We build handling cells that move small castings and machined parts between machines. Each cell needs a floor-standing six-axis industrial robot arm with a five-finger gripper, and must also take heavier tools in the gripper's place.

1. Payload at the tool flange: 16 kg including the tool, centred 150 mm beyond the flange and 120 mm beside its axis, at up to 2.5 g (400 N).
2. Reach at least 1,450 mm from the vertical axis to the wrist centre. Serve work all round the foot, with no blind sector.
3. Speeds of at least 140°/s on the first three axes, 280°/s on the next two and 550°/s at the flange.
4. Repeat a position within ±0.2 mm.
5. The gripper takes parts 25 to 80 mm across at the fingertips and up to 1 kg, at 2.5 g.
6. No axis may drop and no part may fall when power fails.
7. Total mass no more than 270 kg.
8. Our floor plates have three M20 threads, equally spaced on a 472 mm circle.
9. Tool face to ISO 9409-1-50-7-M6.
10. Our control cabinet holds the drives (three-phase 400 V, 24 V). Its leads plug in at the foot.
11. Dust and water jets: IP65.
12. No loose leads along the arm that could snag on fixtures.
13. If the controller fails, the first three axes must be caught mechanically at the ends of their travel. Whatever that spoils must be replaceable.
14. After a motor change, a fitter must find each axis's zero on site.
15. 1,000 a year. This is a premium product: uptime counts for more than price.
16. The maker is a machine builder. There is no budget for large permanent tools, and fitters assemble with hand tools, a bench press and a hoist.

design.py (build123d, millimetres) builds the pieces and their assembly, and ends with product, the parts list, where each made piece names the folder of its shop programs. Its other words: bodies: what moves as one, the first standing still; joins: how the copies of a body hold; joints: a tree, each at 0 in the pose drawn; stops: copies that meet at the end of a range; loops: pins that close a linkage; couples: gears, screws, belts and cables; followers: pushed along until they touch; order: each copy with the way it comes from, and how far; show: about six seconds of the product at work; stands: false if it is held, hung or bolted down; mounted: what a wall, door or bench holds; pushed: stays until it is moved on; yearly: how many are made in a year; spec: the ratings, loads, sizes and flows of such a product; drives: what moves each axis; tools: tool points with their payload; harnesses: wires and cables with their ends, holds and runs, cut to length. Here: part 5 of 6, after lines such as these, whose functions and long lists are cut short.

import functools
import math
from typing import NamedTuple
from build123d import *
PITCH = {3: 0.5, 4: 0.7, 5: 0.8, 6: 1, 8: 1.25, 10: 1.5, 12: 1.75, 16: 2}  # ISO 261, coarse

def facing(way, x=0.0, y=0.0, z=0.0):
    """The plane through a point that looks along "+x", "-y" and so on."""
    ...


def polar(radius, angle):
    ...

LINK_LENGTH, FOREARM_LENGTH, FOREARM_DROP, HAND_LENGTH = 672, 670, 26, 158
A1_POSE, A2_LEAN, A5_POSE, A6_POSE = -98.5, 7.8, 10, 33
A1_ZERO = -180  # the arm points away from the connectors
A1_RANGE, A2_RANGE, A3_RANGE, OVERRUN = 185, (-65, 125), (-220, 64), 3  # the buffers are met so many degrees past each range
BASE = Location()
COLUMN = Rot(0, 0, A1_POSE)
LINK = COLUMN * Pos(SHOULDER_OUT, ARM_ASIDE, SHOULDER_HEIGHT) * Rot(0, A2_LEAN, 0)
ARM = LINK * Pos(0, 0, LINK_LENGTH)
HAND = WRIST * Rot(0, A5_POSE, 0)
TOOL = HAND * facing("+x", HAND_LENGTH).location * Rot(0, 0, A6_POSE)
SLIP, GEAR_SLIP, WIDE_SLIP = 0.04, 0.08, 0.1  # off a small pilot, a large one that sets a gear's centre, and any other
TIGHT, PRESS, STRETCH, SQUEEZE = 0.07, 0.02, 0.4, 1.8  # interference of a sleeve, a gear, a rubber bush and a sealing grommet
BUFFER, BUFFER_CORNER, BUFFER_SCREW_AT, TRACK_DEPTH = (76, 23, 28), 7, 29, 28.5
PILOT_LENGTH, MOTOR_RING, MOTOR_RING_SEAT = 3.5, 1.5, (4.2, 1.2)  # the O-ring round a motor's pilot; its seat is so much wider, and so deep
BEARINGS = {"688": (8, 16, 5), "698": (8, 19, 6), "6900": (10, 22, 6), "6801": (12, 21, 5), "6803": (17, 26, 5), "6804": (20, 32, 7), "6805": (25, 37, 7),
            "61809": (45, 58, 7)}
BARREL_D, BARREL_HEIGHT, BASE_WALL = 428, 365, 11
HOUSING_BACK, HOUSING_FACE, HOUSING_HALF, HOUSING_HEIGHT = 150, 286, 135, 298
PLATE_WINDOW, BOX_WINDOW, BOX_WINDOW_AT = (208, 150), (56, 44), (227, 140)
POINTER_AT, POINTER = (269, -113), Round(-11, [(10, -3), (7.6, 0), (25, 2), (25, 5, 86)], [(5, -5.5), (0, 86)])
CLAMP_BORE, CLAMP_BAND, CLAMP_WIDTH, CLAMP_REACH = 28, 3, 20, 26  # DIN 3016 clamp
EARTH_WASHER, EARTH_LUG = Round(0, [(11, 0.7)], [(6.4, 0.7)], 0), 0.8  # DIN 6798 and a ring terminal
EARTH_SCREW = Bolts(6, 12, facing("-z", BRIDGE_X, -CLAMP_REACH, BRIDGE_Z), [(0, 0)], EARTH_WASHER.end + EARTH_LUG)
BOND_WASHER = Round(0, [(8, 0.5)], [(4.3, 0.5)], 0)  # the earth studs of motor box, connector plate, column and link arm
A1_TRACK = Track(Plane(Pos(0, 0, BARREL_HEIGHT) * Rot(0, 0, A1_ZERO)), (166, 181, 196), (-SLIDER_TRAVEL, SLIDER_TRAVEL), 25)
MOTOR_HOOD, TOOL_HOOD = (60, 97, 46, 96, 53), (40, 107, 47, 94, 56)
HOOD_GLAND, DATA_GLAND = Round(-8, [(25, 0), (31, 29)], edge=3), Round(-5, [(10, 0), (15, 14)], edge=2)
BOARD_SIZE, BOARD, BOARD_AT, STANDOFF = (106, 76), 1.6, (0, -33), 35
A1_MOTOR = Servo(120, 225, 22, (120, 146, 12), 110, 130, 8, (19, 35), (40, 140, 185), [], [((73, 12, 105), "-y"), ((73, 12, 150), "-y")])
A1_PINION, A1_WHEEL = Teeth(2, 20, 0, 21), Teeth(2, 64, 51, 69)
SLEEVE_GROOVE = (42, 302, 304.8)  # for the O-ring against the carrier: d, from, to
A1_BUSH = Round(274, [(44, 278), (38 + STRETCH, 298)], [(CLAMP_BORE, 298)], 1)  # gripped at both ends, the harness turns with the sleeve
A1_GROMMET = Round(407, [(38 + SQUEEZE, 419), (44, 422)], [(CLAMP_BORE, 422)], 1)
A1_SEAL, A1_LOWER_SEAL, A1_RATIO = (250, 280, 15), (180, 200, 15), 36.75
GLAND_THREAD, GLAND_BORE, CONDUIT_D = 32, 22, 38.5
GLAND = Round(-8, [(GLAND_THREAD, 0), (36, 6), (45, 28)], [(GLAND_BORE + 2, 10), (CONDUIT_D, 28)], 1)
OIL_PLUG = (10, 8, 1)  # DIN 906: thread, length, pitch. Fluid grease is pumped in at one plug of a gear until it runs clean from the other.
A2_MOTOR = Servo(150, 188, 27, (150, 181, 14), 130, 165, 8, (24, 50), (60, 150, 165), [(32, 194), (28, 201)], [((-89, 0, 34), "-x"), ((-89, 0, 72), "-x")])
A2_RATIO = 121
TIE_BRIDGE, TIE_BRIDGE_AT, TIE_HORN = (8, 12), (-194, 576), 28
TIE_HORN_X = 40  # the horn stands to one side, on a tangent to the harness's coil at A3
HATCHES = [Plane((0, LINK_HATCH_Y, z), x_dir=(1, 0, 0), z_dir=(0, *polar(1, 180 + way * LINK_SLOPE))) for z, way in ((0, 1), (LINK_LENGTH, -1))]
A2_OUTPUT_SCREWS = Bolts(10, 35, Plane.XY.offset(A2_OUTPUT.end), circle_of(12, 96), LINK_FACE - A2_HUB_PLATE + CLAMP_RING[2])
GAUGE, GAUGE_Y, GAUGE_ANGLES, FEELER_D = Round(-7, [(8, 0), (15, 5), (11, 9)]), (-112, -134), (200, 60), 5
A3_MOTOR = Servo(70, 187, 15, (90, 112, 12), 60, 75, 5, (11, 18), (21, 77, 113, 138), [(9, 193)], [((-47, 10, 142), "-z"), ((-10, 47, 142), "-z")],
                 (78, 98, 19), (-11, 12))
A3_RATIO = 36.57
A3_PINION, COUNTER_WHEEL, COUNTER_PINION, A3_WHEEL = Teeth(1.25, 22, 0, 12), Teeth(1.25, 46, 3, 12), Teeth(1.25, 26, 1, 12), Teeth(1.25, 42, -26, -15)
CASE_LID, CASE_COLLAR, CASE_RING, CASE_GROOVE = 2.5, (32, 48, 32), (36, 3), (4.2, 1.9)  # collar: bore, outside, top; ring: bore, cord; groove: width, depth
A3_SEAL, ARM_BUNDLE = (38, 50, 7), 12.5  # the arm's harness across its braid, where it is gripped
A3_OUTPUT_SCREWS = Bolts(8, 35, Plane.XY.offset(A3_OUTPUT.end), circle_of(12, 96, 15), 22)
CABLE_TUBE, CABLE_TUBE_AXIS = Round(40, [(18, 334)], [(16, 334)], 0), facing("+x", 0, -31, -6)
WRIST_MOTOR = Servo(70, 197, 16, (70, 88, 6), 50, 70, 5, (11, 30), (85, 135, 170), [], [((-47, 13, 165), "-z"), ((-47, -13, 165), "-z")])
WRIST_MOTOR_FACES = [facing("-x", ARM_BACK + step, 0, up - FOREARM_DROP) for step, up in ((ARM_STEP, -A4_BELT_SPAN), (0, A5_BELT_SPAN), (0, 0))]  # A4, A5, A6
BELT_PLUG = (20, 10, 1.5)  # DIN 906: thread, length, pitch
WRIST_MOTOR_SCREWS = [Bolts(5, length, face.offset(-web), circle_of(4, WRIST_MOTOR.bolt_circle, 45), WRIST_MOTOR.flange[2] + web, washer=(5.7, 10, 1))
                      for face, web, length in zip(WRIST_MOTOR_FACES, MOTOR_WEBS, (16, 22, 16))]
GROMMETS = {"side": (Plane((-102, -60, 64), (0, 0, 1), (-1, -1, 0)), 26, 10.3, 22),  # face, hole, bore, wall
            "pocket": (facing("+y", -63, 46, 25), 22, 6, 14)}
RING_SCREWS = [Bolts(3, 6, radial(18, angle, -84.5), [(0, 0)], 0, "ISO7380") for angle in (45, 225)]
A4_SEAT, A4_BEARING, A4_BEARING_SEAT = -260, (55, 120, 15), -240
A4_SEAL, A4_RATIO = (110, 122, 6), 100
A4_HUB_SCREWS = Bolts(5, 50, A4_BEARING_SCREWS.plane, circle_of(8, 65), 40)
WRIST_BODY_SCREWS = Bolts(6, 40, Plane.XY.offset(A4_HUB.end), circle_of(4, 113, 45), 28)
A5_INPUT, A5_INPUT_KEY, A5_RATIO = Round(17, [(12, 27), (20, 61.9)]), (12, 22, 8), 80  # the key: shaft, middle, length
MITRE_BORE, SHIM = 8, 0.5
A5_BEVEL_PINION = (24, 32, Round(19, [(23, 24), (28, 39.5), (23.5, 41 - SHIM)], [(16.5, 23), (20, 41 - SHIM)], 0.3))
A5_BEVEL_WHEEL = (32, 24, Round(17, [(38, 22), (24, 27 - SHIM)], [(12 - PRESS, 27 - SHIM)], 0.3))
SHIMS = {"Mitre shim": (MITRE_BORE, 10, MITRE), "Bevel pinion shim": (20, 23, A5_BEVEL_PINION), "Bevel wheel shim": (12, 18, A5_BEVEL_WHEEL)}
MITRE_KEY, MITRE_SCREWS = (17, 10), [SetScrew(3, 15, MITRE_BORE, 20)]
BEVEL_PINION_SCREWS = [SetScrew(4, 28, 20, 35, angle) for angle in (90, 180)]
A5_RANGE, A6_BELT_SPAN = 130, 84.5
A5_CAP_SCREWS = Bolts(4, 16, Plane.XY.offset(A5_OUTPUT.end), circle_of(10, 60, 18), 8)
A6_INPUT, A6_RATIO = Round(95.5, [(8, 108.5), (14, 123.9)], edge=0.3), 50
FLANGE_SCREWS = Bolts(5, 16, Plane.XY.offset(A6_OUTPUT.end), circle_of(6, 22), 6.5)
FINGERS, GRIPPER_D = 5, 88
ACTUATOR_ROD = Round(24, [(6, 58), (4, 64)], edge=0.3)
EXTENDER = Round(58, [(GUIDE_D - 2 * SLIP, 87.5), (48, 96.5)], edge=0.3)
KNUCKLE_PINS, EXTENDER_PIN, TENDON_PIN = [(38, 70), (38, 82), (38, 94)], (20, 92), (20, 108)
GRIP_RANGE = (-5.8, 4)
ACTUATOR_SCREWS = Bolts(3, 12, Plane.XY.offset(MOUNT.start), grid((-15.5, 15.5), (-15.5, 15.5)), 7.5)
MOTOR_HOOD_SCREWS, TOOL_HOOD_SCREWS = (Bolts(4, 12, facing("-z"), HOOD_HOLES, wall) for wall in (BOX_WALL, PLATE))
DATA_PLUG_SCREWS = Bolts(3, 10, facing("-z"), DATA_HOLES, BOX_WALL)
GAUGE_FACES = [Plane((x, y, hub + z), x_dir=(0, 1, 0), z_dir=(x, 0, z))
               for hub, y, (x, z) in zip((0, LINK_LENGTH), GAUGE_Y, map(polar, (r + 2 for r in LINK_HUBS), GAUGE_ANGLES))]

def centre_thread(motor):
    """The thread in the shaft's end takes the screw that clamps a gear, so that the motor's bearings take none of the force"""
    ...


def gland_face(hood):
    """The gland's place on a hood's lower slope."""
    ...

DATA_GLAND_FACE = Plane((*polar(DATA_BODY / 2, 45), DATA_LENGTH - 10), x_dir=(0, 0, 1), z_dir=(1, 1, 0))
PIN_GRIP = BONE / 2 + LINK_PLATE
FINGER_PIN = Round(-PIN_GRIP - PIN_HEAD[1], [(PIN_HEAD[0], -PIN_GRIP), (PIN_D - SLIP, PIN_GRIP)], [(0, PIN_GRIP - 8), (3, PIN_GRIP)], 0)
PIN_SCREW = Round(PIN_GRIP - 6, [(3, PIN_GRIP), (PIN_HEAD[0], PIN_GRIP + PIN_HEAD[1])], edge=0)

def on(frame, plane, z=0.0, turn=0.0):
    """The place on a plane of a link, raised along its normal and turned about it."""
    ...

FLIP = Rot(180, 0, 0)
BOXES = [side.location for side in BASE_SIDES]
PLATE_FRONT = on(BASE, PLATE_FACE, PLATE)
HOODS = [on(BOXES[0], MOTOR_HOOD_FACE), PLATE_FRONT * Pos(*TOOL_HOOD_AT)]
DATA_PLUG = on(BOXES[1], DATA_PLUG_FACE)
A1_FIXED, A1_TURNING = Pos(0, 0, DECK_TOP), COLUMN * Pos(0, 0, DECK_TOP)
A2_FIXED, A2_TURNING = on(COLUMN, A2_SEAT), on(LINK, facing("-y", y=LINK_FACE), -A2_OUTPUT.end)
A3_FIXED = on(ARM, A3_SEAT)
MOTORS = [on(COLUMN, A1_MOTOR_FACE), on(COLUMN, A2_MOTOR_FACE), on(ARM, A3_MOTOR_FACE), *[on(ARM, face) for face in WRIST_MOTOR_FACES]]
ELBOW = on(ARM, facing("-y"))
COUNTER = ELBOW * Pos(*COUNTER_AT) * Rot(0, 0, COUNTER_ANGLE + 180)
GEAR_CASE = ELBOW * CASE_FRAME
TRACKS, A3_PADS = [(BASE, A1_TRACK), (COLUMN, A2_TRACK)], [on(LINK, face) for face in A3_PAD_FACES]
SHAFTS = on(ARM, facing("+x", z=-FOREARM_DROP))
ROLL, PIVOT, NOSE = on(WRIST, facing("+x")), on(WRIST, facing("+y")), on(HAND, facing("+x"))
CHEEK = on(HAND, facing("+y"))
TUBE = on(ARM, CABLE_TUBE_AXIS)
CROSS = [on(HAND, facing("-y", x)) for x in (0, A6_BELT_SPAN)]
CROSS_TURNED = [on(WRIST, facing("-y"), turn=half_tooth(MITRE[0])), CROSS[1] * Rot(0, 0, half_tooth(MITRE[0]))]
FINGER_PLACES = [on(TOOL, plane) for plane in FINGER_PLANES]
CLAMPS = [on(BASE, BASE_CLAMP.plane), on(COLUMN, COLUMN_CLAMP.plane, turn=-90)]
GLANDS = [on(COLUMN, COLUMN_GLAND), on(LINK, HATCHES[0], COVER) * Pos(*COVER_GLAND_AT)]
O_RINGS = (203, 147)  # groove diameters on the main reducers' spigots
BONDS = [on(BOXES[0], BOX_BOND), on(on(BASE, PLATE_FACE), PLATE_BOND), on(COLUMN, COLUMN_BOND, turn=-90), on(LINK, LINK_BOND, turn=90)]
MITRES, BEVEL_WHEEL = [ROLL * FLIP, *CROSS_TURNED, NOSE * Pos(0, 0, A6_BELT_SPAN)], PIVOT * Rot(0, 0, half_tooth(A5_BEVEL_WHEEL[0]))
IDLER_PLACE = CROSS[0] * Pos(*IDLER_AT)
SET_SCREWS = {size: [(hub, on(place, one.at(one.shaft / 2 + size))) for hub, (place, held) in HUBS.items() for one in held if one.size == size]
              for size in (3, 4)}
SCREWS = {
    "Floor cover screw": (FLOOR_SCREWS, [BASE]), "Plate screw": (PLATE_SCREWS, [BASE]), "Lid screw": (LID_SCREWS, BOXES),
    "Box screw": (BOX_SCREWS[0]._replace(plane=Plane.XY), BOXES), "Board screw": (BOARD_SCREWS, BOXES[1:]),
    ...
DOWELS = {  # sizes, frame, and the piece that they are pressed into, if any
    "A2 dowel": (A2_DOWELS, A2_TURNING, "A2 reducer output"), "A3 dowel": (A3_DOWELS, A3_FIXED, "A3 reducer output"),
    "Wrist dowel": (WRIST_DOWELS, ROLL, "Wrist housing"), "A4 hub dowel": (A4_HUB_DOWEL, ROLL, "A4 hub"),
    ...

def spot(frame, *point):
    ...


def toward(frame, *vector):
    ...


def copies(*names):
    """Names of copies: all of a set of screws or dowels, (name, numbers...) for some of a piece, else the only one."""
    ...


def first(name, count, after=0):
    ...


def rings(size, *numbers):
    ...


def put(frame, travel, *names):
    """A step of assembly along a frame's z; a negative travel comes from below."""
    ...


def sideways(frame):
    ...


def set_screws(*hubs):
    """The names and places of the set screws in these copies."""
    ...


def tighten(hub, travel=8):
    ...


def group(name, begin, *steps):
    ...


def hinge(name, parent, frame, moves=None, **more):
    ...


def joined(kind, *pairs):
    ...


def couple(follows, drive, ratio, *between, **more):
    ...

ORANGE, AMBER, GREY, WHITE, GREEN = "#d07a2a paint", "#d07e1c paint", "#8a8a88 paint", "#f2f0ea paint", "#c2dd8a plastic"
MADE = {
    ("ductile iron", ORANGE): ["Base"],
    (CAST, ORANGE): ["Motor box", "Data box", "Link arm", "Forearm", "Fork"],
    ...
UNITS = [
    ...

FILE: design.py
    ("rubber-lined cable clamp DIN 3016, 28 x 20", "zinc steel", "steel", {"Harness clamp": 33}),
    ("split conduit gland M32 x 1.5, NW 29, with multi-hole sealing insert", "nickel", "brass", {"Harness gland": 150}),
    ("gland lock nut M32 x 1.5", "nickel", "brass", {"Gland nut": 18}),
    ("heavy-duty modular connector size 10B, 20 poles 500 V 16 A, 12 poles 250 V 10 A, earth and screen bar with 12 terminals, housing with hood",
     GREY, "aluminium", {"Motor connector": 520}),
    ("heavy-duty connector size 10B, 10 poles and earth, 500 V 16 A, housing with hood", GREY, "aluminium", {"Tool connector": 400}),
    ("angled connector with M23 square flange, 8 poles, 50 V 10 A", GREY, "aluminium", {"Data connector": 70}),
    ("cable gland M25 x 1.5 for 13 to 19 mm, with blanking cap", GREEN, "PA6", {"Hood gland": 20}),
    ("cable gland M10 x 1.5 with blanking cap", GREEN, "PA6", {"Data gland": 2}),
    ("push-in port cap 20", GREEN, "TPE", {"Large port cap": 8}),
    ("push-in port cap 12", GREEN, "TPE", {"Middle port cap": 3}),
    ("push-in port cap 6", GREEN, "TPE", {"Small port cap": 1}),
    ("serrated lock washer DIN 6798 A 6.4", "zinc steel", "steel", {"Earth lock washer": 0.4}),
    ("serrated lock washer DIN 6798 A 4.3", "zinc steel", "steel", {"Bond lock washer": 0.15}),
    ("hexagon spacer M3 x 35, male and female", "brass", "brass", {"Standoff": 7}),
    ("oil plug DIN 906 M10 x 1", "zinc steel", "steel", {"Oil plug": 4}),
    ("screw plug DIN 906 M20 x 1.5", "zinc steel", "steel", {"Belt port plug": 20}),
    ("mastering gauge cartridge M8", "stainless steel", "stainless steel", {"Gauge cartridge": 12}),
    ("barrel nut 4 x 12, M3", "#55555a paint", "steel", {"Finger pin": 1}),
    ("flat head screw M3 x 6 for barrel nuts", "#55555a paint", "steel", {"Pin screw": 1})]


def female(bolts, wall=0):
    holes = bolts.tapped(wall) if wall else bolts.tapped()
    return [{"male": False, "d": holes.d, "pitch": holes.pitch, "from": spot(holes.plane.location, *p, 0), "to": spot(holes.plane.location, *p, -holes.depth)}
            for p in holes.points]


def thread(male, d, start, end, plane=Plane.XY, pitch=0):
    return [{"male": male, "d": d, "pitch": pitch or PITCH[d], "from": spot(plane.location, 0, 0, start), "to": spot(plane.location, 0, 0, end)}]


THREADS = {
    **{f"A{axis} rotor": thread(False, hole.d, 0, -hole.depth, hole.plane) for axis, hole in enumerate(map(centre_thread, (A1_MOTOR, A2_MOTOR, A3_MOTOR)), 1)},
    "A2 reducer output": female(A2_OUTPUT_SCREWS), "A3 reducer output": female(A3_OUTPUT_SCREWS), "A4 reducer output": female(A4_HUB_SCREWS),
    "A5 reducer output": female(A5_CAP_SCREWS), "A6 reducer output": female(FLANGE_SCREWS), "Grip actuator": female(ACTUATOR_SCREWS),
    "Motor connector": female(MOTOR_HOOD_SCREWS) + thread(False, HOOD_GLAND.outside[0][0], 0, -10, gland_face(MOTOR_HOOD), 1.5),
    "Tool connector": female(TOOL_HOOD_SCREWS) + thread(False, HOOD_GLAND.outside[0][0], 0, -10, gland_face(TOOL_HOOD), 1.5),
    "Data connector": female(DATA_PLUG_SCREWS, 5) + thread(False, 10, 0, -7, DATA_GLAND_FACE),
    "Hood gland": thread(True, HOOD_GLAND.outside[0][0], 0, HOOD_GLAND.start, pitch=1.5), "Data gland": thread(True, 10, 0, DATA_GLAND.start),
    "Harness gland": thread(True, GLAND_THREAD, 0, GLAND.start, pitch=1.5), "Gland nut": thread(False, GLAND_THREAD, 0, 5, pitch=1.5),
    "Standoff": thread(True, 3, 0, -5) + thread(False, 3, STANDOFF, STANDOFF - 8), "Oil plug": thread(True, OIL_PLUG[0], 0, -OIL_PLUG[1], pitch=OIL_PLUG[2]),
    "Mitre gear": female(*MITRE_SCREWS), "A5 bevel pinion": sum(map(female, BEVEL_PINION_SCREWS), []),
    "Gauge cartridge": thread(True, 8, 0, GAUGE.start), "Belt port plug": thread(True, BELT_PLUG[0], 0, -BELT_PLUG[1], pitch=BELT_PLUG[2]),
    "Actuator rod": thread(True, 4, EXTENDER.start, ACTUATOR_ROD.end),
    "Finger pin": thread(False, 3, PIN_GRIP, FINGER_PIN.inside[0][1]), "Pin screw": thread(True, 3, PIN_GRIP, PIN_SCREW.start),
    "Pointer": thread(True, 10, -3, POINTER.start), "Base": thread(False, 10, 0, -BASE_WALL, facing("+z", *POINTER_AT, HOUSING_HEIGHT))}

PIECES = {name: {"folder": name.lower().replace(" ", "_"), "material": material, "finish": finish} for (material, finish), names in MADE.items()
          for name in names}
PIECES |= {part: {"bought": name, "finish": finish, "material": material, "grams": grams} for name, finish, material, parts in UNITS
           for part, grams in parts.items()}
PIECES |= {f"Bearing {size} {side}": {"bought": f"BEARING {size}"} for size in BEARINGS if size != "61809" for side in ("inner", "outer")}
PIECES |= {name: {"bought": f"{bolts.standard} M{bolts.size}x{bolts.length}"} for name, (bolts, _) in SCREWS.items()}
PIECES |= {f"Key {width}x{length}": {"bought": f"parallel key DIN 6885 A {width} x {width} x {length}", "material": "steel", "finish": "steel"}
           for width, length in ((2, 10), (3, 10), (4, 10), (4, 8))}
PIECES |= {name: {"bought": f"pack of precision shim rings {bore} x {outside}, {SHIM} nominal", "material": "steel", "finish": "steel"}
           for name, (bore, outside, _) in SHIMS.items()}
PIECES |= {name: {"bought": f"ORING {bore}x2"} for name, bore in zip(("Large O-ring", "O-ring", "Sleeve O-ring"), (*O_RINGS, SLEEVE_GROOVE[0]))}
PIECES |= {f"A{k + 1} pilot O-ring": {"bought": f"ORING {motor.pilot}x{MOTOR_RING}"} for k, motor in enumerate((A1_MOTOR, A2_MOTOR))}
PIECES |= {f"Set screw M{size}": {"bought": f"ISO4026 M{size}x{size}"} for size in SET_SCREWS}
PIECES |= {name: {"bought": f"ISO2338 {pins.d}x{pins.length}"} for name, (pins, _, _) in DOWELS.items() if not pins.diamond}
PIECES |= {name: {"bought": f"diamond-head dowel pin {pins.d} x {pins.length}, hardened and ground, shank {pins.d + PRESS:g}, head {pins.d - SLIP:g}",
                  "material": "steel", "finish": "steel"}
           for name, (pins, _, _) in DOWELS.items() if pins.diamond}
PIECES |= {"Case O-ring": {"bought": "ORING {}x{}".format(*CASE_RING)}}
PIECES |= {"Flange pin": {"bought": "ISO2338 6x12"}, "Idler washer": {"bought": "ISO7089 M4"}}
for name, threads in THREADS.items():
    PIECES[name]["threads"] = threads
for name in ("Front ring screw", "A5 cap screw", "Nose screw", "Wrist body screw", "Wrist screw", "Lid screw", "A5 reducer case", "A5 case screw"):
    PIECES[name]["finish"] = ORANGE
for name in ("Plate screw", "A3 motor screw", "A4 motor screw", "A5 motor screw", "A6 motor screw", "Motor washer", "Stator screw"):
    PIECES[name]["finish"] = GREY

EACH_FINGER = range(1, FINGERS + 1)
BODIES = {
    "base": copies("Base"),
    "A1 stop": copies("Stop slider"),
    "column": copies("Column", "A1 reducer carrier", "A1 carrier screw", "A1 lip seal", "A1 cable sleeve", "Sleeve bush", "A1 motor", "A1 motor screw",
                     first("Oil plug", 2), "Harness gland",
                     "Sleeve grommet", "Sleeve O-ring", "A1 pilot O-ring", "A2 pilot O-ring", "A2 buffer screw", ("Bond screw", 3), ("Bond lock washer", 3),
                     ("Harness clamp", 2), "Column clamp screw", "A2 reducer case", "O-ring", "A2 case screw", "A2 motor", "A2 motor screw",
                     ("Buffer", 3, 4)),
    "link arm": copies("Link arm", "A2 reducer output", "A2 output screw", first("Cover gasket", 2), "Shoulder cover", "Elbow cover", "Link cover screw",
                       ("Harness gland", 2),
                       "Clamp ring", "A2 dowel", "A3 dowel", first("A3 buffer", 2), "A3 buffer screw", ("Bond screw", 4), ("Bond lock washer", 4),
                       "Gland nut", first("Oil plug", 4, 2), first("Gauge cartridge", 2), "A3 reducer output", "A3 output screw", "A3 lip seal"),
    "forearm": copies("Forearm", "A3 reducer case", ("O-ring", 2, 3), "A3 case screw", "Gear plate", "Gear plate screw", "A3 cable sleeve", "Harness bush",
                      first("Bearing 6900 outer", 2), "Bell mouth", "Gear case", "Gear case screw", "Gear case lid", "Case lid screw", "Case O-ring",
                      "A3 motor", "A3 motor screw", "Side grommet", "Pocket grommet", "Motor plate", "Motor plate screw", first("Wrist motor", 3),
                      "A4 motor screw", "A5 motor screw", "A6 motor screw", first("Motor washer", 12), first("Nut frame", 2), first("Keeper washer", 2),
                      "Keeper screw", first("Belt port plug", 2), "Bearing 6805 outer", "Wrist dowel", "Gear plate dowel", "Sleeve dowel", "Cable tube",
                      first("Tube grommet", 2), first("Motor O-ring", 3), "A4 bearing outer", "A4 bearing screw",
                      "A4 belt", "A5 belt", "Wrist housing", "Wrist screw", "A4 reducer case", "A4 case screw", "Large slip ring stator",
                      "Front ring", "A4 lip seal", "Front ring screw"),
    "wrist": copies("Wrist body", "Wrist body screw", "A4 hub", "A4 hub screw", "A4 reducer output", "Large slip ring rotor", "Pinion tube",
                    first("Bearing 6804 outer", 2), "A4 hub dowel", "Wrist body dowel", "A5 pinion lip seal", ("Oil plug", 7, 8),
                    "A5 reducer case", "A5 case screw", "Bearing 61809 outer", "Slip ring stator", "Stator keeper", "Stator screw", "A4 bearing inner",
                    "A4 drive pin"),
    "hand": copies("Fork", "A5 cap", "A5 cap screw", "A5 reducer output", "Journal", "Journal screw", "Bevel cartridge", "Cartridge screw",
                   first("Bearing 698 outer", 4), "Fork dowel", first("Cross shaft lip seal", 2), ("Oil plug", 9, 10),
                   "Bearing 61809 inner", "Slip ring rotor", ("Slip ring stator", 2), "A6 belt", "Belt gasket", "Belt cover", "Belt cover screw",
                   "A6 reducer case", "Nose ring", "Nose screw", "A5 drive pin",
                   "Idler eccentric", first("Bearing 6801 inner", 2), "Idler washer", "Idler screw"),
    "flange": copies("Tool flange", "Flange screw", "A6 reducer output", ("Slip ring rotor", 2), "Flange pin", "Gripper adapter", "Adapter screw",
                     "Flange dowel", "A6 drive pin", "Gripper mount", "Mount screw",
                     "Grip actuator", "Actuator screw", "Gripper body", "Gripper body screw", "Guide bush", "Stem wiper", first("Knuckle plate", 2 * FINGERS),
                     first("Finger pin", 3 * FINGERS), first("Pin screw", 3 * FINGERS)),
    "extender": copies("Extender", "Actuator rod"),
    **{f"finger {k}": copies(("Finger bone", k), ("Finger tip", k), ("Finger liner", k), ("Finger pad", k), ("Tip screw", k)) for k in EACH_FINGER},
    **{f"tendon {k}": copies(("Tendon link", 2 * k - 1, 2 * k), *[(name, 3 * FINGERS + k, 4 * FINGERS + k) for name in ("Finger pin", "Pin screw")])
       for k in EACH_FINGER},
    "A1 centre": copies("A1 centre gear"),
    "A1 rotor": copies("A1 rotor", "A1 pinion", "A1 pinion washer", "A1 pinion screw"),
    "A2 rotor": copies("A2 rotor", "A2 input gear", "A2 input screw"),
    "A3 centre": copies("A3 centre gear"),
    "A3 counter": copies("Countershaft", "Counter wheel", "Counter pinion", first("Key 3x10", 2), first("Bearing 6900 inner", 2)),
    "A3 rotor": copies("A3 rotor", "A3 pinion", "A3 pinion washer", "A3 pinion screw"),
    "A4 shaft": copies("A4 shaft", "A4 pulley", "Bearing 6805 inner", "Bearing 6803 outer", "Ring screw", "A4 steady ring"),
    "A4 input": copies("A4 wave generator"),
    "A4 rotor": copies("Wrist rotor", "Motor pulley"),
    "A5 input": copies("A5 wave generator", "A5 bevel wheel", "Bevel wheel shim", "Key 4x8"),
    "A5 shaft": copies("A5 shaft", "A5 pulley", "Bearing 6803 inner", "A5 steady ring"),
    "A5 pinion": copies("A5 pinion shaft", "A5 bevel pinion", first("Bearing 6804 inner", 2), "Bearing 688 outer", "Needle bearing", "A6 pinion lip seal",
                        "Bevel pinion shim"),
    "A5 rotor": copies(("Wrist rotor", 2), ("Motor pulley", 2)),
    "A6 input": copies("A6 wave generator", ("Mitre gear", 4), ("Mitre shim", 4), ("Key 2x10", 6)),
    "A6 front cross": copies(("Cross shaft", 2), ("Mitre gear", 3), ("Mitre shim", 3), ("Wrist pulley", 2), ("Key 2x10", 4, 5), ("Bearing 698 inner", 3, 4)),
    "A6 rear cross": copies("Cross shaft", ("Mitre gear", 2), ("Mitre shim", 2), "Wrist pulley", ("Key 2x10", 2, 3), first("Bearing 698 inner", 2)),
    "A6 shaft": copies(("Wrist rotor", 3), "Coupling", "Key 4x10", "A6 shaft", "A6 steady ring"),
    "A6 pinion": copies("A6 pinion shaft", "Key 2x10", "Mitre gear", "Mitre shim", "Bearing 688 inner"),
    "A6 idler": copies("Idler pulley", first("Bearing 6801 outer", 2))}
for members in BODIES.values():
    members += [name for name, _ in set_screws(*members)]

# Screws are grade 10.9. All but the earth screws go in with a medium thread locker, which also seals the threads that pass through a wall.
# Machined joints without a gasket or O-ring are closed with flange sealant, and the slip rings' lead holes with soft putty; neither is drawn
# Each sealing grommet and gland insert is split, and has a hole for every cable or sleeve; it is drawn with one bore
# Lip seals and plain dowel pins are drawn at their nominal sizes, without the oversize that they are pressed in by
JOINS = [
    *joined("press", *[((f"{size} port cap", k), "Connector plate") for size, k in (("Large", 1), ("Large", 2), ("Middle", 1), ("Small", 1), ("Small", 2))],
            ("A1 lip seal", "Column"), ("A1 cable sleeve", "Column"), ("Sleeve bush", "A1 cable sleeve"), ("Sleeve grommet", "A1 cable sleeve"),
            *[((name, k + 1), seat) for name, (pins, _, seat) in DOWELS.items() if seat for k in range(len(pins.points))],
            ("A1 lower lip seal", "Base"), ("Drain valve", "Floor cover"), ("Bell mouth", "A3 cable sleeve"), ("A5 pinion lip seal", "Pinion tube"),
            ("A6 pinion lip seal", "A5 pinion shaft"), ("Cross shaft lip seal", "Journal"), (("Cross shaft lip seal", 2), "Bevel cartridge"),
            ("A5 bevel wheel", "A5 wave generator"), *[(("Tube grommet", k), seat) for k in (1, 2) for seat in ("Forearm", "Cable tube")],
            ("A3 lip seal", "Link arm"),
            ("A3 cable sleeve", "Gear plate"), (("O-ring", 3), "Forearm"), ("Harness bush", "A3 cable sleeve"), ("Side grommet", "Forearm"),
            ("Pocket grommet", "Forearm"),
            ("Counter wheel", "Countershaft"), ("Counter pinion", "Countershaft"),
            *[(("Bearing 6900 " + side, k), seat) for k in (1, 2) for side, seat in (("inner", "Countershaft"), ("outer", "Gear plate"))],
            ("A4 pulley", "A4 shaft"), ("A5 pulley", "A5 shaft"), ("Bearing 6805 inner", "A4 shaft"), ("Bearing 6805 outer", "Forearm"),
            ("Bearing 6803 inner", "A5 shaft"), ("Bearing 6803 outer", "A4 pulley"), ("A4 lip seal", "Front ring"),
            *[(("Bearing 6804 " + side, k), seat) for k in (1, 2) for side, seat in (("inner", "A5 pinion shaft"), ("outer", "Pinion tube"))],
            ("Bearing 688 inner", "A6 pinion shaft"), ("Needle bearing", "A5 pinion shaft"),
            *[(("Bearing 6801 " + side, k), seat) for k in (1, 2) for side, seat in (("inner", "Idler eccentric"), ("outer", "Idler pulley"))],
            *[(("Bearing 698 inner", k), ("Cross shaft", (k + 1) // 2)) for k in range(1, 5)],
            *[(("Bearing 698 outer", k), "Journal" if k < 3 else "Bevel cartridge") for k in range(1, 5)],
            ("Bearing 61809 outer", "Wrist body"), ("Bearing 61809 inner", "Journal"), ("Flange pin", "Tool flange"), ("Guide bush", "Gripper body"),
            ("Stem wiper", "Gripper body")),
    # The 688 bearing slides in on its shaft, and is bonded with an oil-proof anaerobic retaining compound; a shoulder takes the mitre gear's thrust.
    *joined("glue", ("Bearing 688 outer", "A5 pinion shaft")),
    *joined("glue", ("Pinion tube", "A4 hub"), *[(f"A{axis} steady ring", f"A{axis} shaft") for axis in (4, 5, 6)],
            *[((name, k), ("Finger tip", k)) for name in ("Finger liner", "Finger pad") for k in EACH_FINGER])]

JOINTS = [
    hinge("A1", "base", A1_FIXED, "column", range=[A1_ZERO - A1_RANGE - A1_POSE, A1_ZERO + A1_RANGE - A1_POSE]),
    hinge("A2", "column", A2_TURNING * FLIP, "link arm", range=[end - A2_LEAN for end in A2_RANGE]),
    hinge("A3", "link arm", A3_FIXED * FLIP, "forearm", range=A3_RANGE),
    hinge("A4", "forearm", ROLL * Pos(0, 0, A4_BEARING_SEAT), "wrist", range=[-350, 350]),
    hinge("A5", "wrist", PIVOT, "hand", range=[-A5_RANGE - A5_POSE, A5_RANGE - A5_POSE]),
    hinge("A6", "hand", TOOL, "flange", range=[-350 - A6_POSE, 350 - A6_POSE]),
    hinge("grip", "flange", TOOL * Pos(0, 0, EXTENDER.start), "extender", type="slide", range=GRIP_RANGE),
    *[hinge(f"finger {k}", "flange", place * Pos(*KNUCKLE_PINS[2])) for k, place in zip(EACH_FINGER, FINGER_PLACES)],
    *[hinge(f"tendon {k}", "extender", place * Pos(*EXTENDER_PIN)) for k, place in zip(EACH_FINGER, FINGER_PLACES)],
    hinge("A1 stop", "base", on(BASE, A1_TRACK.plane, -TRACK_DEPTH / 2), range=A1_TRACK.ends),
    hinge("A1 centre", "column", A1_TURNING), hinge("A1 rotor", "column", MOTORS[0]), hinge("A2 rotor", "column", MOTORS[1]),
    hinge("A3 centre", "forearm", A3_FIXED), hinge("A3 counter", "forearm", COUNTER), hinge("A3 rotor", "forearm", MOTORS[2] * FLIP),
    hinge("A4 input", "forearm", ROLL), hinge("A4 shaft", "forearm", SHAFTS), hinge("A4 rotor", "forearm", MOTORS[3] * FLIP),
    hinge("A5 input", "wrist", PIVOT), hinge("A5 pinion", "wrist", ROLL), hinge("A5 shaft", "wrist", ROLL), hinge("A5 rotor", "forearm", MOTORS[4] * FLIP),
    hinge("A6 input", "hand", NOSE), hinge("A6 front cross", "hand", CROSS[1]), hinge("A6 rear cross", "wrist", CROSS[0]),
    hinge("A6 pinion", "wrist", ROLL), hinge("A6 shaft", "wrist", ROLL), hinge("A6 idler", "hand", IDLER_PLACE)]

# A4 also turns the A5 and A6 motors, and A5 the A6 motor, by its own angle; the controller makes up for it, and the couples leave it out
COUPLES = [
    couple("A1 centre", "A1", A1_RATIO - 1, "A1 centre gear", "A1 reducer carrier", unit=True),
    couple("A1 rotor", "A1 centre", -A1_WHEEL.count / A1_PINION.count, "A1 pinion", "A1 centre gear"),
    couple("A2 rotor", "A2", A2_RATIO, "A2 input gear", "A2 reducer output", unit=True),
    couple("A3 centre", "A3", A3_RATIO, "A3 centre gear", "A3 reducer output", unit=True),
    couple("A3 counter", "A3 centre", -A3_WHEEL.count / COUNTER_PINION.count, "Counter pinion", "A3 centre gear"),
    couple("A3 rotor", "A3 counter", -COUNTER_WHEEL.count / A3_PINION.count, "A3 pinion", "Counter wheel"),
    couple("A4 input", "A4", -A4_RATIO, "A4 wave generator", "A4 reducer output", unit=True),
    couple("A4 shaft", "A4 input", 1, "A4 shaft", "A4 wave generator"),
    couple("A4 rotor", "A4 shaft", 0, "Motor pulley", "A4 pulley", belt="A4 belt-1"),
    couple("A5 input", "A5", -A5_RATIO, "A5 wave generator", "A5 reducer output", unit=True),
    couple("A5 pinion", "A5 input", A5_BEVEL_WHEEL[0] / A5_BEVEL_PINION[0], "A5 bevel pinion", "A5 bevel wheel"),
    couple("A5 shaft", "A5 pinion", 1, "A5 shaft", "A5 pinion shaft"),
    couple("A5 rotor", "A5 shaft", 0, ("Motor pulley", 2), "A5 pulley", belt="A5 belt-1"),
    couple("A6 input", "A6", -A6_RATIO, "A6 wave generator", "A6 reducer output", unit=True),
    couple("A6 front cross", "A6 input", -1, ("Mitre gear", 3), ("Mitre gear", 4)),
    couple("A6 rear cross", "A6 front cross", 0, ("Wrist pulley", 1, 2), belt="A6 belt-1"),
    couple("A6 idler", "A6 front cross", 0, "Idler pulley", ("Wrist pulley", 2), belt="A6 belt-1"),
    couple("A6 pinion", "A6 rear cross", 1, ("Mitre gear", 1, 2)),
    couple("A6 shaft", "A6 pinion", 1, "A6 shaft", "A6 pinion shaft")]

REDUCERS = {
    "A1": ("A1 reducer case", "A1 reducer carrier", "A1 centre gear"), "A2": ("A2 reducer case", "A2 reducer output"),
    "A3": ("A3 reducer case", "A3 reducer output", "A3 centre gear"),
    **{axis: (f"{axis} reducer case", f"{axis} reducer output", f"{axis} wave generator") for axis in ("A4", "A5", "A6")}}
HATCH_PLACES = [on(LINK, hatch) for hatch in HATCHES]


def cross_unit(name, k, housing, *more):
    """A cross shaft with its bearings and mitre gear, built in its housing."""
    place, inner, outer = CROSS_TURNED[k - 1], 2 * k - 1, 2 * k
    return group(name, [housing], put(place, -20, ("Cross shaft lip seal", k)), put(place, -20, *rings("698", inner)),
                 put(place, 80, ("Cross shaft", k)), put(place, 30, *rings("698", outer)), put(place, -20, ("Mitre shim", k + 1)),
                 put(sideways(place), 10, ("Key 2x10", 2 * k, 2 * k + 1)), put(place, -25, ("Mitre gear", k + 1)), *tighten(("Mitre gear", k + 1)), *more)

def bond(k, travel):
    return [put(BONDS[k - 1], travel, (name, k)) for name in ("Bond lock washer", "Bond screw")]


WRIST_ORDER = [
    put(ROLL, 40, "A4 bearing inner", "A4 bearing outer"), put(ROLL, 50, "A4 bearing screw"), put(ROLL, -60, *REDUCERS["A4"]), put(ROLL, -40, "A4 case screw"),
    put(ROLL, 30, "Large slip ring stator", "Large slip ring rotor"),
    put(ROLL, 20, "Front ring"), put(ROLL, 20, "A4 lip seal"), put(ROLL, 25, "Front ring screw"),
    group("pinions", ["A4 hub"], put(ROLL, -35, "A4 drive pin", "A4 hub dowel"), put(ROLL, 60, "Pinion tube"), put(ROLL, -30, *rings("6804", 1)),
          put(ROLL, 240, "A5 pinion shaft"), put(ROLL, 35, "A5 pinion lip seal"), put(ROLL, 35, *rings("6804", 2)), put(ROLL, 15, "A6 pinion lip seal"),
          put(ROLL, 15, "Wrist body dowel"), put(ROLL, -20, "Needle bearing"),
          put(ROLL, 25, "Bevel pinion shim"), put(ROLL, 30, "A5 bevel pinion"), *tighten("A5 bevel pinion"),
          group("A6 pinion", ["A6 pinion shaft"], put(ROLL, 25, *rings("688")), put(ROLL, 20, "Mitre shim"), put(sideways(ROLL), 10, "Key 2x10"),
                put(ROLL, 25, "Mitre gear"), *tighten("Mitre gear")),
          put(ROLL, 280, "@A6 pinion")),
    put(ROLL, 90, "@pinions"), put(ROLL, 60, "A4 hub screw"),
    group("bell", ["Wrist body"], put(CROSS[0], 30, *rings("61809")), put(CROSS[0], 20, "Slip ring stator", "Slip ring rotor"),
          put(CROSS[0], 15, "Stator keeper"), put(CROSS[0], 15, "Stator screw")),
    put(ROLL, 190, "@bell"),
    *[{"put": [name], "path": [toward(ROLL, 0, 0, 60), toward(ROLL, *point, 0)]} for name, point in zip(copies("Wrist body screw"), WRIST_BODY_SCREWS.points)],
    group("A5 gear", REDUCERS["A5"], put(PIVOT, -20, "Bevel wheel shim"),
          {"put": ["Key 4x8-1"], "path": [toward(BEVEL_WHEEL, 3, 0, 0), toward(PIVOT, 0, 0, -20)]}, put(PIVOT, -25, "A5 bevel wheel")),
    put(PIVOT, 60, "@A5 gear"), put(PIVOT, 45, "A5 case screw"), put(ROLL, 20, ("Oil plug", 7, 8)),
    put(NOSE, 130, "Fork"), put(HAND, -20, ("Oil plug", 9, 10)), put(CHEEK, 35, "Fork dowel"), put(CHEEK, 35, "A5 cap"), put(CHEEK, 35, "A5 cap screw"),
    cross_unit("rear cross shaft", 1, "Journal", put(CROSS[0], 25, "A5 drive pin")),
    put(CROSS[0], 85, "@rear cross shaft"), put(CROSS[0], 35, "Journal screw"),
    cross_unit("front cross shaft", 2, "Bevel cartridge"), put(CROSS[1], 85, "@front cross shaft"), put(CROSS[1], 35, "Cartridge screw"),
    # The wrist pulleys go on with their set screws started; each is then turned to face the other, and tightened with an angled key
    *[group(f"pulley {k}", [("Wrist pulley", k)], *tighten(("Wrist pulley", k), 16)) for k in (1, 2)],
    put(CROSS[0], 25, "@pulley 1"), put(CROSS[0], 25, "A6 belt"), put(CROSS[0], 25, "@pulley 2"),
    group("idler", ["Idler pulley"], *[put(IDLER_PLACE, 15, *rings("6801", k)) for k in (1, 2)], put(IDLER_PLACE, -15, "Idler eccentric")),
    put(IDLER_PLACE, 25, "@idler"), put(IDLER_PLACE, 10, "Idler washer"), put(IDLER_PLACE, 30, "Idler screw"),
    group("A6 gear", REDUCERS["A6"], put(NOSE, -20, ("Mitre shim", 4)), put(sideways(NOSE), 10, ("Key 2x10", 6)), put(NOSE, -25, ("Mitre gear", 4)),
          *tighten(("Mitre gear", 4))),
    put(NOSE, 50, "@A6 gear"), put(NOSE, 20, ("Slip ring stator", 2), ("Slip ring rotor", 2)), put(NOSE, 20, "Nose ring"), put(NOSE, 30, "Nose screw"),
    group("pinned flange", ["Tool flange"], put(TOOL, 15, "Flange pin"), put(TOOL, -20, "A6 drive pin", "Flange dowel")), put(TOOL, 30, "@pinned flange"),
    put(TOOL, 35, "Flange screw"), put(ROLL, -25, "Wrist dowel"),
    put(CROSS[0], 15, "Belt gasket"), put(CROSS[0], 15, "Belt cover"), put(CROSS[0], 15, "Belt cover screw")]
FOREARM_ORDER = [
    {"put": ["Tube grommet-1"], "path": [toward(TUBE, 0, 0, -60), toward(ELBOW, 0, 0, 100)]}, put(TUBE, 90, ("Tube grommet", 2)),
    put(ELBOW, 60, "Gear plate dowel"),
    group("countershaft", ["Gear plate"], put(ELBOW, 30, "Sleeve dowel"), put(ELBOW, 30, "A3 cable sleeve"), put(COUNTER, -15, *rings("6900", 1)),
          put(COUNTER, 170, "Countershaft"),
          put(COUNTER, 100, *rings("6900", 2)), put(sideways(COUNTER), 8, ("Key 3x10", 1)),
          {"put": ["Key 3x10-2"], "path": [toward(COUNTER, 4, 0, 0), toward(COUNTER, 0, 0, 100)]},
          put(GEAR_CASE, 25, "Gear case"), put(GEAR_CASE, 25, "Gear case screw"), put(COUNTER, -25, "Counter wheel"), put(COUNTER, 100, "Counter pinion"),
          put(GEAR_CASE, 15, "Gear case lid"), put(GEAR_CASE, 15, "Case lid screw")),
    {"put": ["@countershaft"], "path": [toward(GEAR_CASE, *move) for move in ((0, 0, -50), (-22, 0, 0), (0, 0, -110))]},
    put(GEAR_CASE, 30, "Case O-ring"), put(ELBOW, 70, "Gear plate screw"), put(ELBOW, 80, ("O-ring", 3)),
    group("A3 gear", REDUCERS["A3"], put(ELBOW, 20, "A3 dowel"), put(ELBOW, -30, ("O-ring", 2))), put(ELBOW, 100, "@A3 gear"),
    put(ELBOW, 50, "A3 case screw"), put(TUBE, 370, "Cable tube")]
ARM_DRIVES_ORDER = [
    group("shafts", ["A4 shaft"], put(SHAFTS, -30, *rings("6805")), put(SHAFTS, -30, "A4 pulley"), *tighten("A4 pulley"),
          group("A5 tube", ["A5 shaft"], put(SHAFTS, -30, *rings("6803")), put(SHAFTS, -30, "A5 pulley"), *tighten("A5 pulley"),
                put(SHAFTS, 60, "A5 steady ring")),
          put(SHAFTS, -540, "@A5 tube"), *[put(on(SHAFTS, bolts.plane), 12, ("Ring screw", k + 1)) for k, bolts in enumerate(RING_SCREWS)]),
    put(SHAFTS, -580, "@shafts"), {"put": copies(first("Keeper washer", 2)), "path": [toward(ARM, 0, 0, -14), toward(ARM, -90, 0, 0)]},
    put(SHAFTS, -95, "Keeper screw"), put(SHAFTS, 90, "A4 steady ring"), put(SHAFTS, -60, "A4 belt"), put(SHAFTS, -40, "A5 belt"),
    group("motor seat", ["Motor plate"], put(SHAFTS, 15, first("Nut frame", 2))), put(SHAFTS, -30, "@motor seat"), put(SHAFTS, -35, "Motor plate screw"),
    put(SHAFTS, -20, first("Motor O-ring", 3)),
    *[step for k in (1, 2) for step in (
        group(f"belt motor {k}", [("Wrist motor", k), ("Wrist rotor", k)], put(SHAFTS, 40, ("Motor pulley", k)), *tighten(("Motor pulley", k))),
        put(SHAFTS, -60, f"@belt motor {k}"))],
    group("A6 drive", ["A6 shaft"], put(SHAFTS, 165, "A6 steady ring"), put(sideways(SHAFTS), 10, "Key 4x10"), put(SHAFTS, -30, "Coupling"),
          put(SHAFTS, -40, ("Wrist motor", 3), ("Wrist rotor", 3)), *tighten("Coupling")),
    put(SHAFTS, -560, "@A6 drive"),
    *[{"put": copies(("Motor washer", k, k + 4, k + 8)), "path": [toward(on(ARM, WRIST_MOTOR_FACES[0]), *move) for move in ((0, 0, 10), (*point, 0))]}
      for k, point in enumerate(WRIST_MOTOR_SCREWS[0].points, 1)],
    *[put(SHAFTS, -220, f"A{axis} motor screw") for axis in (4, 5, 6)], put(ELBOW, 20, first("Belt port plug", 2)),
    group("A3 drive", ["A3 motor", "A3 rotor"], put(MOTORS[2], -35, "A3 pinion"), put(MOTORS[2], -15, "A3 pinion washer"),
          put(MOTORS[2], -20, "A3 pinion screw")),
    put(MOTORS[2], 70, "@A3 drive"), put(MOTORS[2], 220, "A3 motor screw")]
GRIPPER_ORDER = [
    put(TOOL, -40, "Grip actuator", "Actuator rod"), put(TOOL, 25, "Actuator screw")]
FINGER_ORDER = [step for k, place in zip(EACH_FINGER, FINGER_PLACES) for step in (
    group(f"finger unit {k}", [("Finger bone", k)], put(place, -15, ("Finger tip", k)), put(sideways(place), 15, ("Tip screw", k)),
          put(place, 15, ("Finger liner", k)), put(sideways(place), -10, ("Finger pad", k))),
    put(sideways(place), 20, ("Knuckle plate", 2 * k - 1, 2 * k)), put(TOOL, 30, f"@finger unit {k}"),
    put(place, 4, ("Tendon link", 2 * k - 1)), put(place, -4, ("Tendon link", 2 * k)),
    put(place, -13, ("Finger pin", *range(k, 5 * FINGERS + 1, FINGERS))), put(place, 7, ("Pin screw", *range(k, 5 * FINGERS + 1, FINGERS))))]
# Earth screws, clamps, split grommets, connector plate and shoulder cover are listed before the harness; they are closed as it is laid
ORDER = [
    put(BASE, 0, "Base"), put(BASE, 20, "Pointer"), put(BASE, -120, "Harness clamp", "Earth lock washer"), put(BASE, -120, "Base clamp screw", "Earth screw"),
    put(BASE, 40, first("Buffer", 2), "Stop slider"), put(BASE, 45, "A1 buffer screw"), put(BASE, 30, "Track cover"), put(BASE, 25, "Track screw"),
    put(BASE, 90, "A1 lower lip seal"),
    group("A1 gear", REDUCERS["A1"], put(BASE, -30, "Large O-ring")), put(BASE, 100, "@A1 gear"), put(BASE, 50, first("Sealing washer", 14)),
    put(BASE, 80, "A1 case screw"),
    group("turntable", ["Column"], put(BASE, -30, "A1 lip seal"), put(BASE, -150, "A1 cable sleeve"), put(BASE, -30, "Sleeve O-ring"),
          put(BASE, -30, "Sleeve bush"), put(BASE, 300, "Sleeve grommet")),
    put(BASE, 120, "@turntable"), put(BASE, -400, "A1 carrier screw"),
    put(BASE, 300, first("Oil plug", 2)), *bond(3, 320), put(BASE, 220, ("Harness clamp", 2)), put(CLAMPS[1], 30, "Column clamp screw"),
    put(GLANDS[0], 30, "Harness gland"),
    group("A1 drive", ["A1 motor", "A1 rotor"], put(BASE, -50, "A1 pilot O-ring"), put(BASE, -40, "A1 pinion"), put(BASE, -15, "A1 pinion washer"),
          put(BASE, -25, "A1 pinion screw")),
    put(BASE, 340, "@A1 drive"), put(BASE, 60, "A1 motor screw"),
    group("A2 gear", REDUCERS["A2"], put(A2_FIXED, -20, "O-ring")), put(A2_FIXED, 60, "@A2 gear"), put(A2_FIXED, 60, "A2 case screw"),
    put(A2_FIXED, 40, ("Buffer", 3, 4)), put(A2_FIXED, 45, "A2 buffer screw"), put(A2_FIXED, 25, "A2 dowel"),
    group("A2 drive", ["A2 motor", "A2 rotor"], put(MOTORS[1], -50, "A2 input gear"), put(MOTORS[1], -60, "A2 input screw")),
    put(MOTORS[1], 200, "A2 pilot O-ring"), put(MOTORS[1], 290, "@A2 drive"), put(MOTORS[1], 220, "A2 motor screw"),
    put(A2_FIXED, 60, "Link arm"), put(A2_FIXED, 120, "Clamp ring", first("Oil plug", 4, 2)), put(A2_FIXED, 120, "A2 output screw"),
    *bond(4, 100), put(ELBOW, -30, "A3 lip seal"),
    *[put(place, 25, (name, k + 1)) for k, place in enumerate(A3_PADS) for name in ("A3 buffer", "A3 buffer screw")],
    *[put(on(LINK, face), 20, ("Gauge cartridge", k + 1)) for k, face in enumerate(GAUGE_FACES)],
    group("motor junction", ["Motor box"], put(HOODS[0], 20, "Motor connector"), put(HOODS[0], -20, "Motor connector screw"), *bond(1, 85),
          put(BOXES[0], -10, "Box gasket")), put(BOXES[0], 90, "@motor junction"),
    group("data junction", ["Data box"], put(DATA_PLUG, 20, "Data connector"), put(DATA_PLUG, -20, "Data connector screw"),
          put(BOXES[1], -10, ("Box gasket", 2))), put(BOXES[1], 90, "@data junction"),
    *[put(box, 90, first("Box screw", 4, 4 * k)) for k, box in enumerate(BOXES)],
    put(BOXES[1], 80, first("Standoff", 4)), put(BOXES[1], 50, "Resolver board"), put(BOXES[1], 50, "Board screw"),
    group("panel", ["Connector plate"], put(HOODS[1], 20, "Tool connector"), put(HOODS[1], -20, "Tool connector screw"), *bond(2, 15),
          put(PLATE_FRONT, 15, first("Large port cap", 2), "Middle port cap", first("Small port cap", 2))),
    put(PLATE_FRONT, 15, "Plate gasket"), put(PLATE_FRONT, 30, "@panel"), put(PLATE_FRONT, 20, "Plate screw"),
    *[put(on(HOODS[k], gland_face(hood)), 15, ("Hood gland", k + 1)) for k, hood in enumerate((MOTOR_HOOD, TOOL_HOOD))],
    put(on(DATA_PLUG, DATA_GLAND_FACE), 15, "Data gland"),
    group("gland cover", ["Shoulder cover"], put(GLANDS[1], 20, ("Harness gland", 2)), put(GLANDS[1], -15, "Gland nut")),
    put(HATCH_PLACES[0], 20, "Cover gasket"), put(HATCH_PLACES[0], 20, "@gland cover"), put(HATCH_PLACES[0], 20, first("Link cover screw", 6)),
    group("arm", ["Forearm"], *FOREARM_ORDER), put(ELBOW, -60, "@arm"), put(ELBOW, 130, "A3 output screw"), put(ELBOW, 200, "Harness bush"),
    put(ELBOW, 120, "Bell mouth"), put(on(ARM, GROMMETS["side"][0]), 50, "Side grommet"), put(ELBOW, -40, "Pocket grommet"),
    *ARM_DRIVES_ORDER,
    group("wrist unit", ["Wrist housing"], *WRIST_ORDER), put(ROLL, 60, "@wrist unit"), *[put(ROLL, -30, first("Wrist screw", 4, k)) for k in range(0, 16, 4)],
    put(HATCH_PLACES[1], 20, ("Cover gasket", 2)), put(HATCH_PLACES[1], 20, "Elbow cover"), put(HATCH_PLACES[1], 20, first("Link cover screw", 6, 6)),
    *[put(box, 25, name) for k, box in enumerate(BOXES) for name in (("Lid gasket", k + 1), ("Box lid", k + 1), first("Lid screw", 4, 4 * k))],
    put(BASE, -20, "Floor gasket"), put(BASE, -20, "Floor cover"), put(BASE, -20, "Floor cover screw"), put(BASE, -10, "Drain valve"),
    put(TOOL, 20, "Gripper adapter"), put(TOOL, 60, "Adapter screw"),
    group("grip drive", ["Gripper mount"], *GRIPPER_ORDER), put(TOOL, 45, "@grip drive"), put(TOOL, 25, "Mount screw"),
    group("palm", ["Gripper body"], put(TOOL, 30, "Guide bush"), put(TOOL, 15, "Stem wiper")), put(TOOL, 30, "@palm"),
    put(TOOL, 45, "Gripper body screw"), put(TOOL, 35, "Extender"), *FINGER_ORDER]

# ---------------------------------------------------------------- wiring
# Everything is fed and fused from the control cabinet, which is left out.
# Base, motor box, connector plate, column and link arm each have an earth lead; the forearm is earthed through its four motors' bare seats.
# Motor connector: six servo amplifiers, 400 V three-phase (A1 5 A, A2 7 A, A3 2.2 A, A4 to A6 1.8 A; three times that for seconds),
#   earth, and a 24 V 0.7 A output for each spring-applied brake. The cabinet's stop circuit cuts amplifiers and brake outputs together.
#   The phases are on its 500 V poles 1 to 18, the brakes on its 250 V poles 21 to 32, and each earth lead on a terminal of its earth bar.
# Each motor has a sheathed, screened cable; the screens are clamped to that bar, and in the motor's plug or on the plug pair's earth contact.
# The cables for A3 to A6 and the gripper end in plug pairs in the link arm, which come out with the shoulder cover.
# From there the arm's harness goes on as loose, fine-stranded cores and screened pairs, sleeved outside the forearm. It is made up at the bench
#   and drawn in by its small plugs, before the split bush and grommets go round it. A3's two leads get their housings once out of the pocket.
# Data connector: 24 V 0.3 A and RS-485 for the resolver board, which excites and reads each motor's resolver and temperature sensor.
# Tool connector: a stepper driver, 24 V 1 A a phase, for the grip actuator, through slip rings at A4, A5 and A6.

def port(frame, at, out, **more):
    return {"at": spot(frame, *at), "out": toward(frame, *out), **more}


def hold(frame, at, along, **more):
    return {"at": spot(frame, *at), "along": toward(frame, *along), **more}


def led(frame, *points):
    return [spot(frame, *point) for point in points]


def covered(cover, *via):
    return {"via": via, "cover": cover}


def ring_end(copy, frame, x, z=0):
    """A slip ring's leads, on its back or at a height on its front."""
    return port(frame, (x, 0, z), UP if z else DOWN, on=copy, by="lead", pitch=0.5)


def motor_sockets(axes, **more):
    return {f"{kind}{axis}": port(on(MOTORS[axis - 1], facing(way, *mouth)), HERE, UP, on=SERVOS[axis][0], by=plug, keyed="by the length of its lead",
                                  after=f"A{axis} motor screw-1", **more)
            for axis in axes for kind, plug, (mouth, way) in zip(("power", "resolver"), ("M17", "M12 12"), SERVOS[axis][1].sockets)}


def link_plugs(mate, out):
    return {name: port(LINK, (x, y, LINK_PLUGS_AT), out, by=plug, mates=f"{mate}.{name}", body="link arm", row=toward(LINK, *AHEAD), keyed="numbered sleeves")
            for name, (plug, x, y, _) in LINK_PLUGS.items()}


def motor_cores(axis):
    """Net, pole of the motor connector, colour and amps, in the order of the motor's pins."""
    phases = [(f"{phase}{axis}", 3 * axis - 2 + k, colour, SERVOS[axis][3]) for k, (phase, colour) in enumerate(zip("UVW", ("brown", "black", "grey")))]
    return [*phases, ("PE", f"PE{axis}", "green-yellow", 0), (f"BRAKE{axis}", 19 + 2 * axis, "red", 0.7), (f"BRAKE_RETURN{axis}", 20 + 2 * axis, "white", 0.7)]


def resolver_nets(axis):
    """Excitation, sine, cosine and temperature sensor in pairs, and the screen's drain wire."""
    return [f"EXC{(axis + 1) // 2}_P", f"EXC{(axis + 1) // 2}_N", f"SIN{axis}_P", f"SIN{axis}_N", f"COS{axis}_P", f"COS{axis}_N", f"TEMP{axis}", "GND", "GND"]


def resolver_cores(axis):
    colours = ("white", "brown", "green", "yellow", "grey", "pink", "blue", "red", "black")
    return [[net, str(k + 1), str(k + 1), colour, 0.05] for k, (net, colour) in enumerate(zip(resolver_nets(axis), colours))]


def cable_end(kind, axis):
    return f"link_{kind}{axis}" if axis in ARM_AXES else f"{kind}{axis}"


def grip_wires(start, end):
    return [[net, f"{start}.{k + 1}", f"{end}.{k + 1}", f"AWG26 flex {colour}", 1] for k, (net, colour) in enumerate(GRIP_NETS)]


def grip_lead(name, after, start, end, way, **holds):
    return {"name": name, "after": after, "ends": {"in": start, "out": end}, "holds": holds, "runs": [covered("twisted", "in", *way, "out")],
            "wires": grip_wires("in", "out")}


HERE, UP, DOWN, AHEAD = (0, 0, 0), (0, 0, 1), (0, 0, -1), (1, 0, 0)
GRIP_NETS = (("GRIP_A1", "black"), ("GRIP_A2", "green"), ("GRIP_B1", "red"), ("GRIP_B2", "blue"))
SERVOS = {1: ("A1 motor-1", A1_MOTOR, 1, 5), 2: ("A2 motor-1", A2_MOTOR, 1, 7), 3: ("A3 motor-1", A3_MOTOR, 0.5, 2.2),  # copy, sizes, mm2, amps
          **{axis: (f"Wrist motor-{axis - 3}", WRIST_MOTOR, 0.5, 1.8) for axis in (4, 5, 6)}}
ARM_AXES = (3, 4, 5, 6)
MOTOR_CABLES = [{"kind": f"6x{mm2} screened robot cable 600 V", "d": {1: 8.8, 0.5: 7.2}[mm2], "from": "motors", "to": cable_end("power", axis),
                 "cores": [[net, str(pole), str(k + 1), colour, amps] for k, (net, pole, colour, amps) in enumerate(motor_cores(axis))]}
                for axis, (_, _, mm2, _) in SERVOS.items()]
RESOLVER_CABLES = [{"kind": "9x0.14 screened twisted-pair robot cable", "d": 5, "from": f"board{axis}", "to": cable_end("resolver", axis),
                    "cores": resolver_cores(axis)} for axis in SERVOS]
GRIP_CABLE = {"kind": "4x0.25 screened robot cable", "d": 5.3, "from": "tool", "to": "link_tool",
              "cores": [[net, str(k + 1), str(k + 1), colour, 1] for k, (net, colour) in enumerate(GRIP_NETS)]}
# The plug pairs in the link arm: housing, x, y, and the free length of their cables from the gland.
LINK_PLUGS_AT, POWER_PAIR, SIGNAL_PAIR = 165, "Mini-Fit 2x3", "Micro-Fit 2x5"
LINK_PLUGS = {"link_power4": (POWER_PAIR, -36, -196, 165), "link_power5": (POWER_PAIR, -16, -196, 161), "link_power6": (POWER_PAIR, 4, -196, 165),
              "link_resolver4": (SIGNAL_PAIR, -36, -211, 172), "link_resolver5": (SIGNAL_PAIR, -16, -211, 170), "link_resolver6": (SIGNAL_PAIR, 4, -211, 176),
              "link_power3": (POWER_PAIR, -16, -180, 165), "link_resolver3": (SIGNAL_PAIR, 4, -180, 175), "link_tool": ("Micro-Fit 2x2", -34, -180, 170)}
ARM_CORES = [[net, f"link_power{axis}.{k + 1}", f"power{axis}.{k + 1}", f"0.5 mm2 PTFE flex 600 V {colour}", amps]
             for axis in ARM_AXES for k, (net, _, colour, amps) in enumerate(motor_cores(axis))]
ARM_DRAINS = [["GND", f"link_resolver{axis}.9", f"resolver{axis}.9", "AWG28 PTFE flex black", 0.05] for axis in ARM_AXES]
ARM_PAIRS = [{"kind": "2x0.08 spiral-screened twisted-pair PTFE torsion cable", "d": 1.85, "from": f"link_resolver{axis}", "to": f"resolver{axis}",
              "cores": resolver_cores(axis)[k:k + 2]} for axis in ARM_AXES for k in range(0, 8, 2)]
SIDE_GROMMET, POCKET_GROMMET = (on(ARM, face, -wall / 2) for face, _, _, wall in GROMMETS.values())
CLAMP_MIDDLE, GLAND_GRIP = (0, CLAMP_REACH, CLAMP_BORE / 2 + CLAMP_BAND), (0, 0, 22)
WRIST_PLUG, HUB_PLUG, HAND_PLUG = (0, 0, 354), (-166, -46, 0), (42, -72, 27)
# A1's turn is taken up by a coil that rises through the base, and A2's by a loop of conduit.
# A3's turn is shared by a coil of one turn, which winds and unwinds behind the elbow cover, and by the length on its axis in the sleeve.
#   Cores and braid are greased, and nothing binds them between horn and bush. The bush is pushed home at mid-travel.
BASE_COIL = [(*polar(radius, angle), z) for radius, angle, z in (
    (95, 25, 75), (115, 90, 62), (140, 150, 58), (140, 210, 62), (130, 270, 80), (115, 330, 118), (105, 30, 140), (100, 90, 150), (90, 150, 158), (55, 200, 180),
    (8, 220, 235))]
SHOULDER_LOOP = [(-3, -160, 608), (-8, -250, 604), (15, -335, 598), (85, -398, 594), (170, -404, 596), (245, -355, 608), (270, -280, 628)]
LINK_SLACK = [(-45, -205, 280), (45, -220, 345), (-45, -215, 420), (20, -195, 490), (TIE_HORN_X, -183, 550)]  # it lets the plug pairs come out
ELBOW_COIL = [(x, y, LINK_LENGTH + z) for radius, angle, y in (
    (58, -43, -183), (47, 0, -182), (43, 60, -177), (44, 120, -176), (45, 185, -185), (42, 250, -186), (34, 315, -176), (22, 385, -162), (10, 470, -144),
    (6, 560, -120), (0, 0, -85)) for x, z in [polar(radius, angle)]]
HORN_TIE = (TIE_HORN_X, TIE_BRIDGE_AT[0] + (TIE_BRIDGE[0] + ARM_BUNDLE) / 2 + 0.3, TIE_BRIDGE_AT[1] + 0.6 * TIE_HORN)
TUBE_COIL = [(*polar(5, 90 * k), CABLE_TUBE.start + 14 * (k + 1)) for k in range(20)]  # it lets the gripper's plug be drawn out to the wrist
HARNESSES = [
    {"name": "Robot", "after": "A3 output screw-1",
     "ends": {"motors": port(HOODS[0], HERE, DOWN, on="Motor box-1", drawn="Motor connector-1", by="heavy-duty", amps=16, fitted_in_place=True),
              "tool": port(HOODS[1], HERE, DOWN, on="Connector plate-1", drawn="Tool connector-1", by="heavy-duty", amps=16, fitted_in_place=True),
              "earth": port(on(BASE, EARTH_SCREW.plane, EARTH_WASHER.end), HERE, AHEAD, on="Earth screw-1", by="ring M6", row=DOWN),
              **{f"bond{k + 1}": port(place, (0, 0, BOND_WASHER.end), AHEAD, on=f"Bond screw-{k + 1}", by="ring M4", row=toward(place))
                 for k, place in enumerate(BONDS)},
              **{f"board{axis}": {"board": "Resolver board-1", "ref": f"J{axis}", "keyed": "numbered sleeves"} for axis in SERVOS},
              **motor_sockets((1, 2)), **link_plugs("Arm", DOWN)},
     "holds": {"data": hold(BASE, (BOX_WINDOW_AT[0], 100, BOX_WINDOW_AT[1]), (0, -1, 0)),
               "base": hold(CLAMPS[0], CLAMP_MIDDLE, AHEAD, by="Harness clamp-1"), "column": hold(CLAMPS[1], CLAMP_MIDDLE, AHEAD, by="Harness clamp-2"),
               "bush": hold(COLUMN, (0, 0, (A1_BUSH.start + A1_BUSH.end) / 2), UP, by="Sleeve bush-1"),
               "sleeve": hold(COLUMN, (0, 0, (A1_GROMMET.start + A1_GROMMET.end) / 2), UP, by="Sleeve grommet-1"),
               "tub": hold(GLANDS[0], GLAND_GRIP, UP, by="Harness gland-1"), "shoulder": hold(GLANDS[1], GLAND_GRIP, DOWN, by="Harness gland-2")},
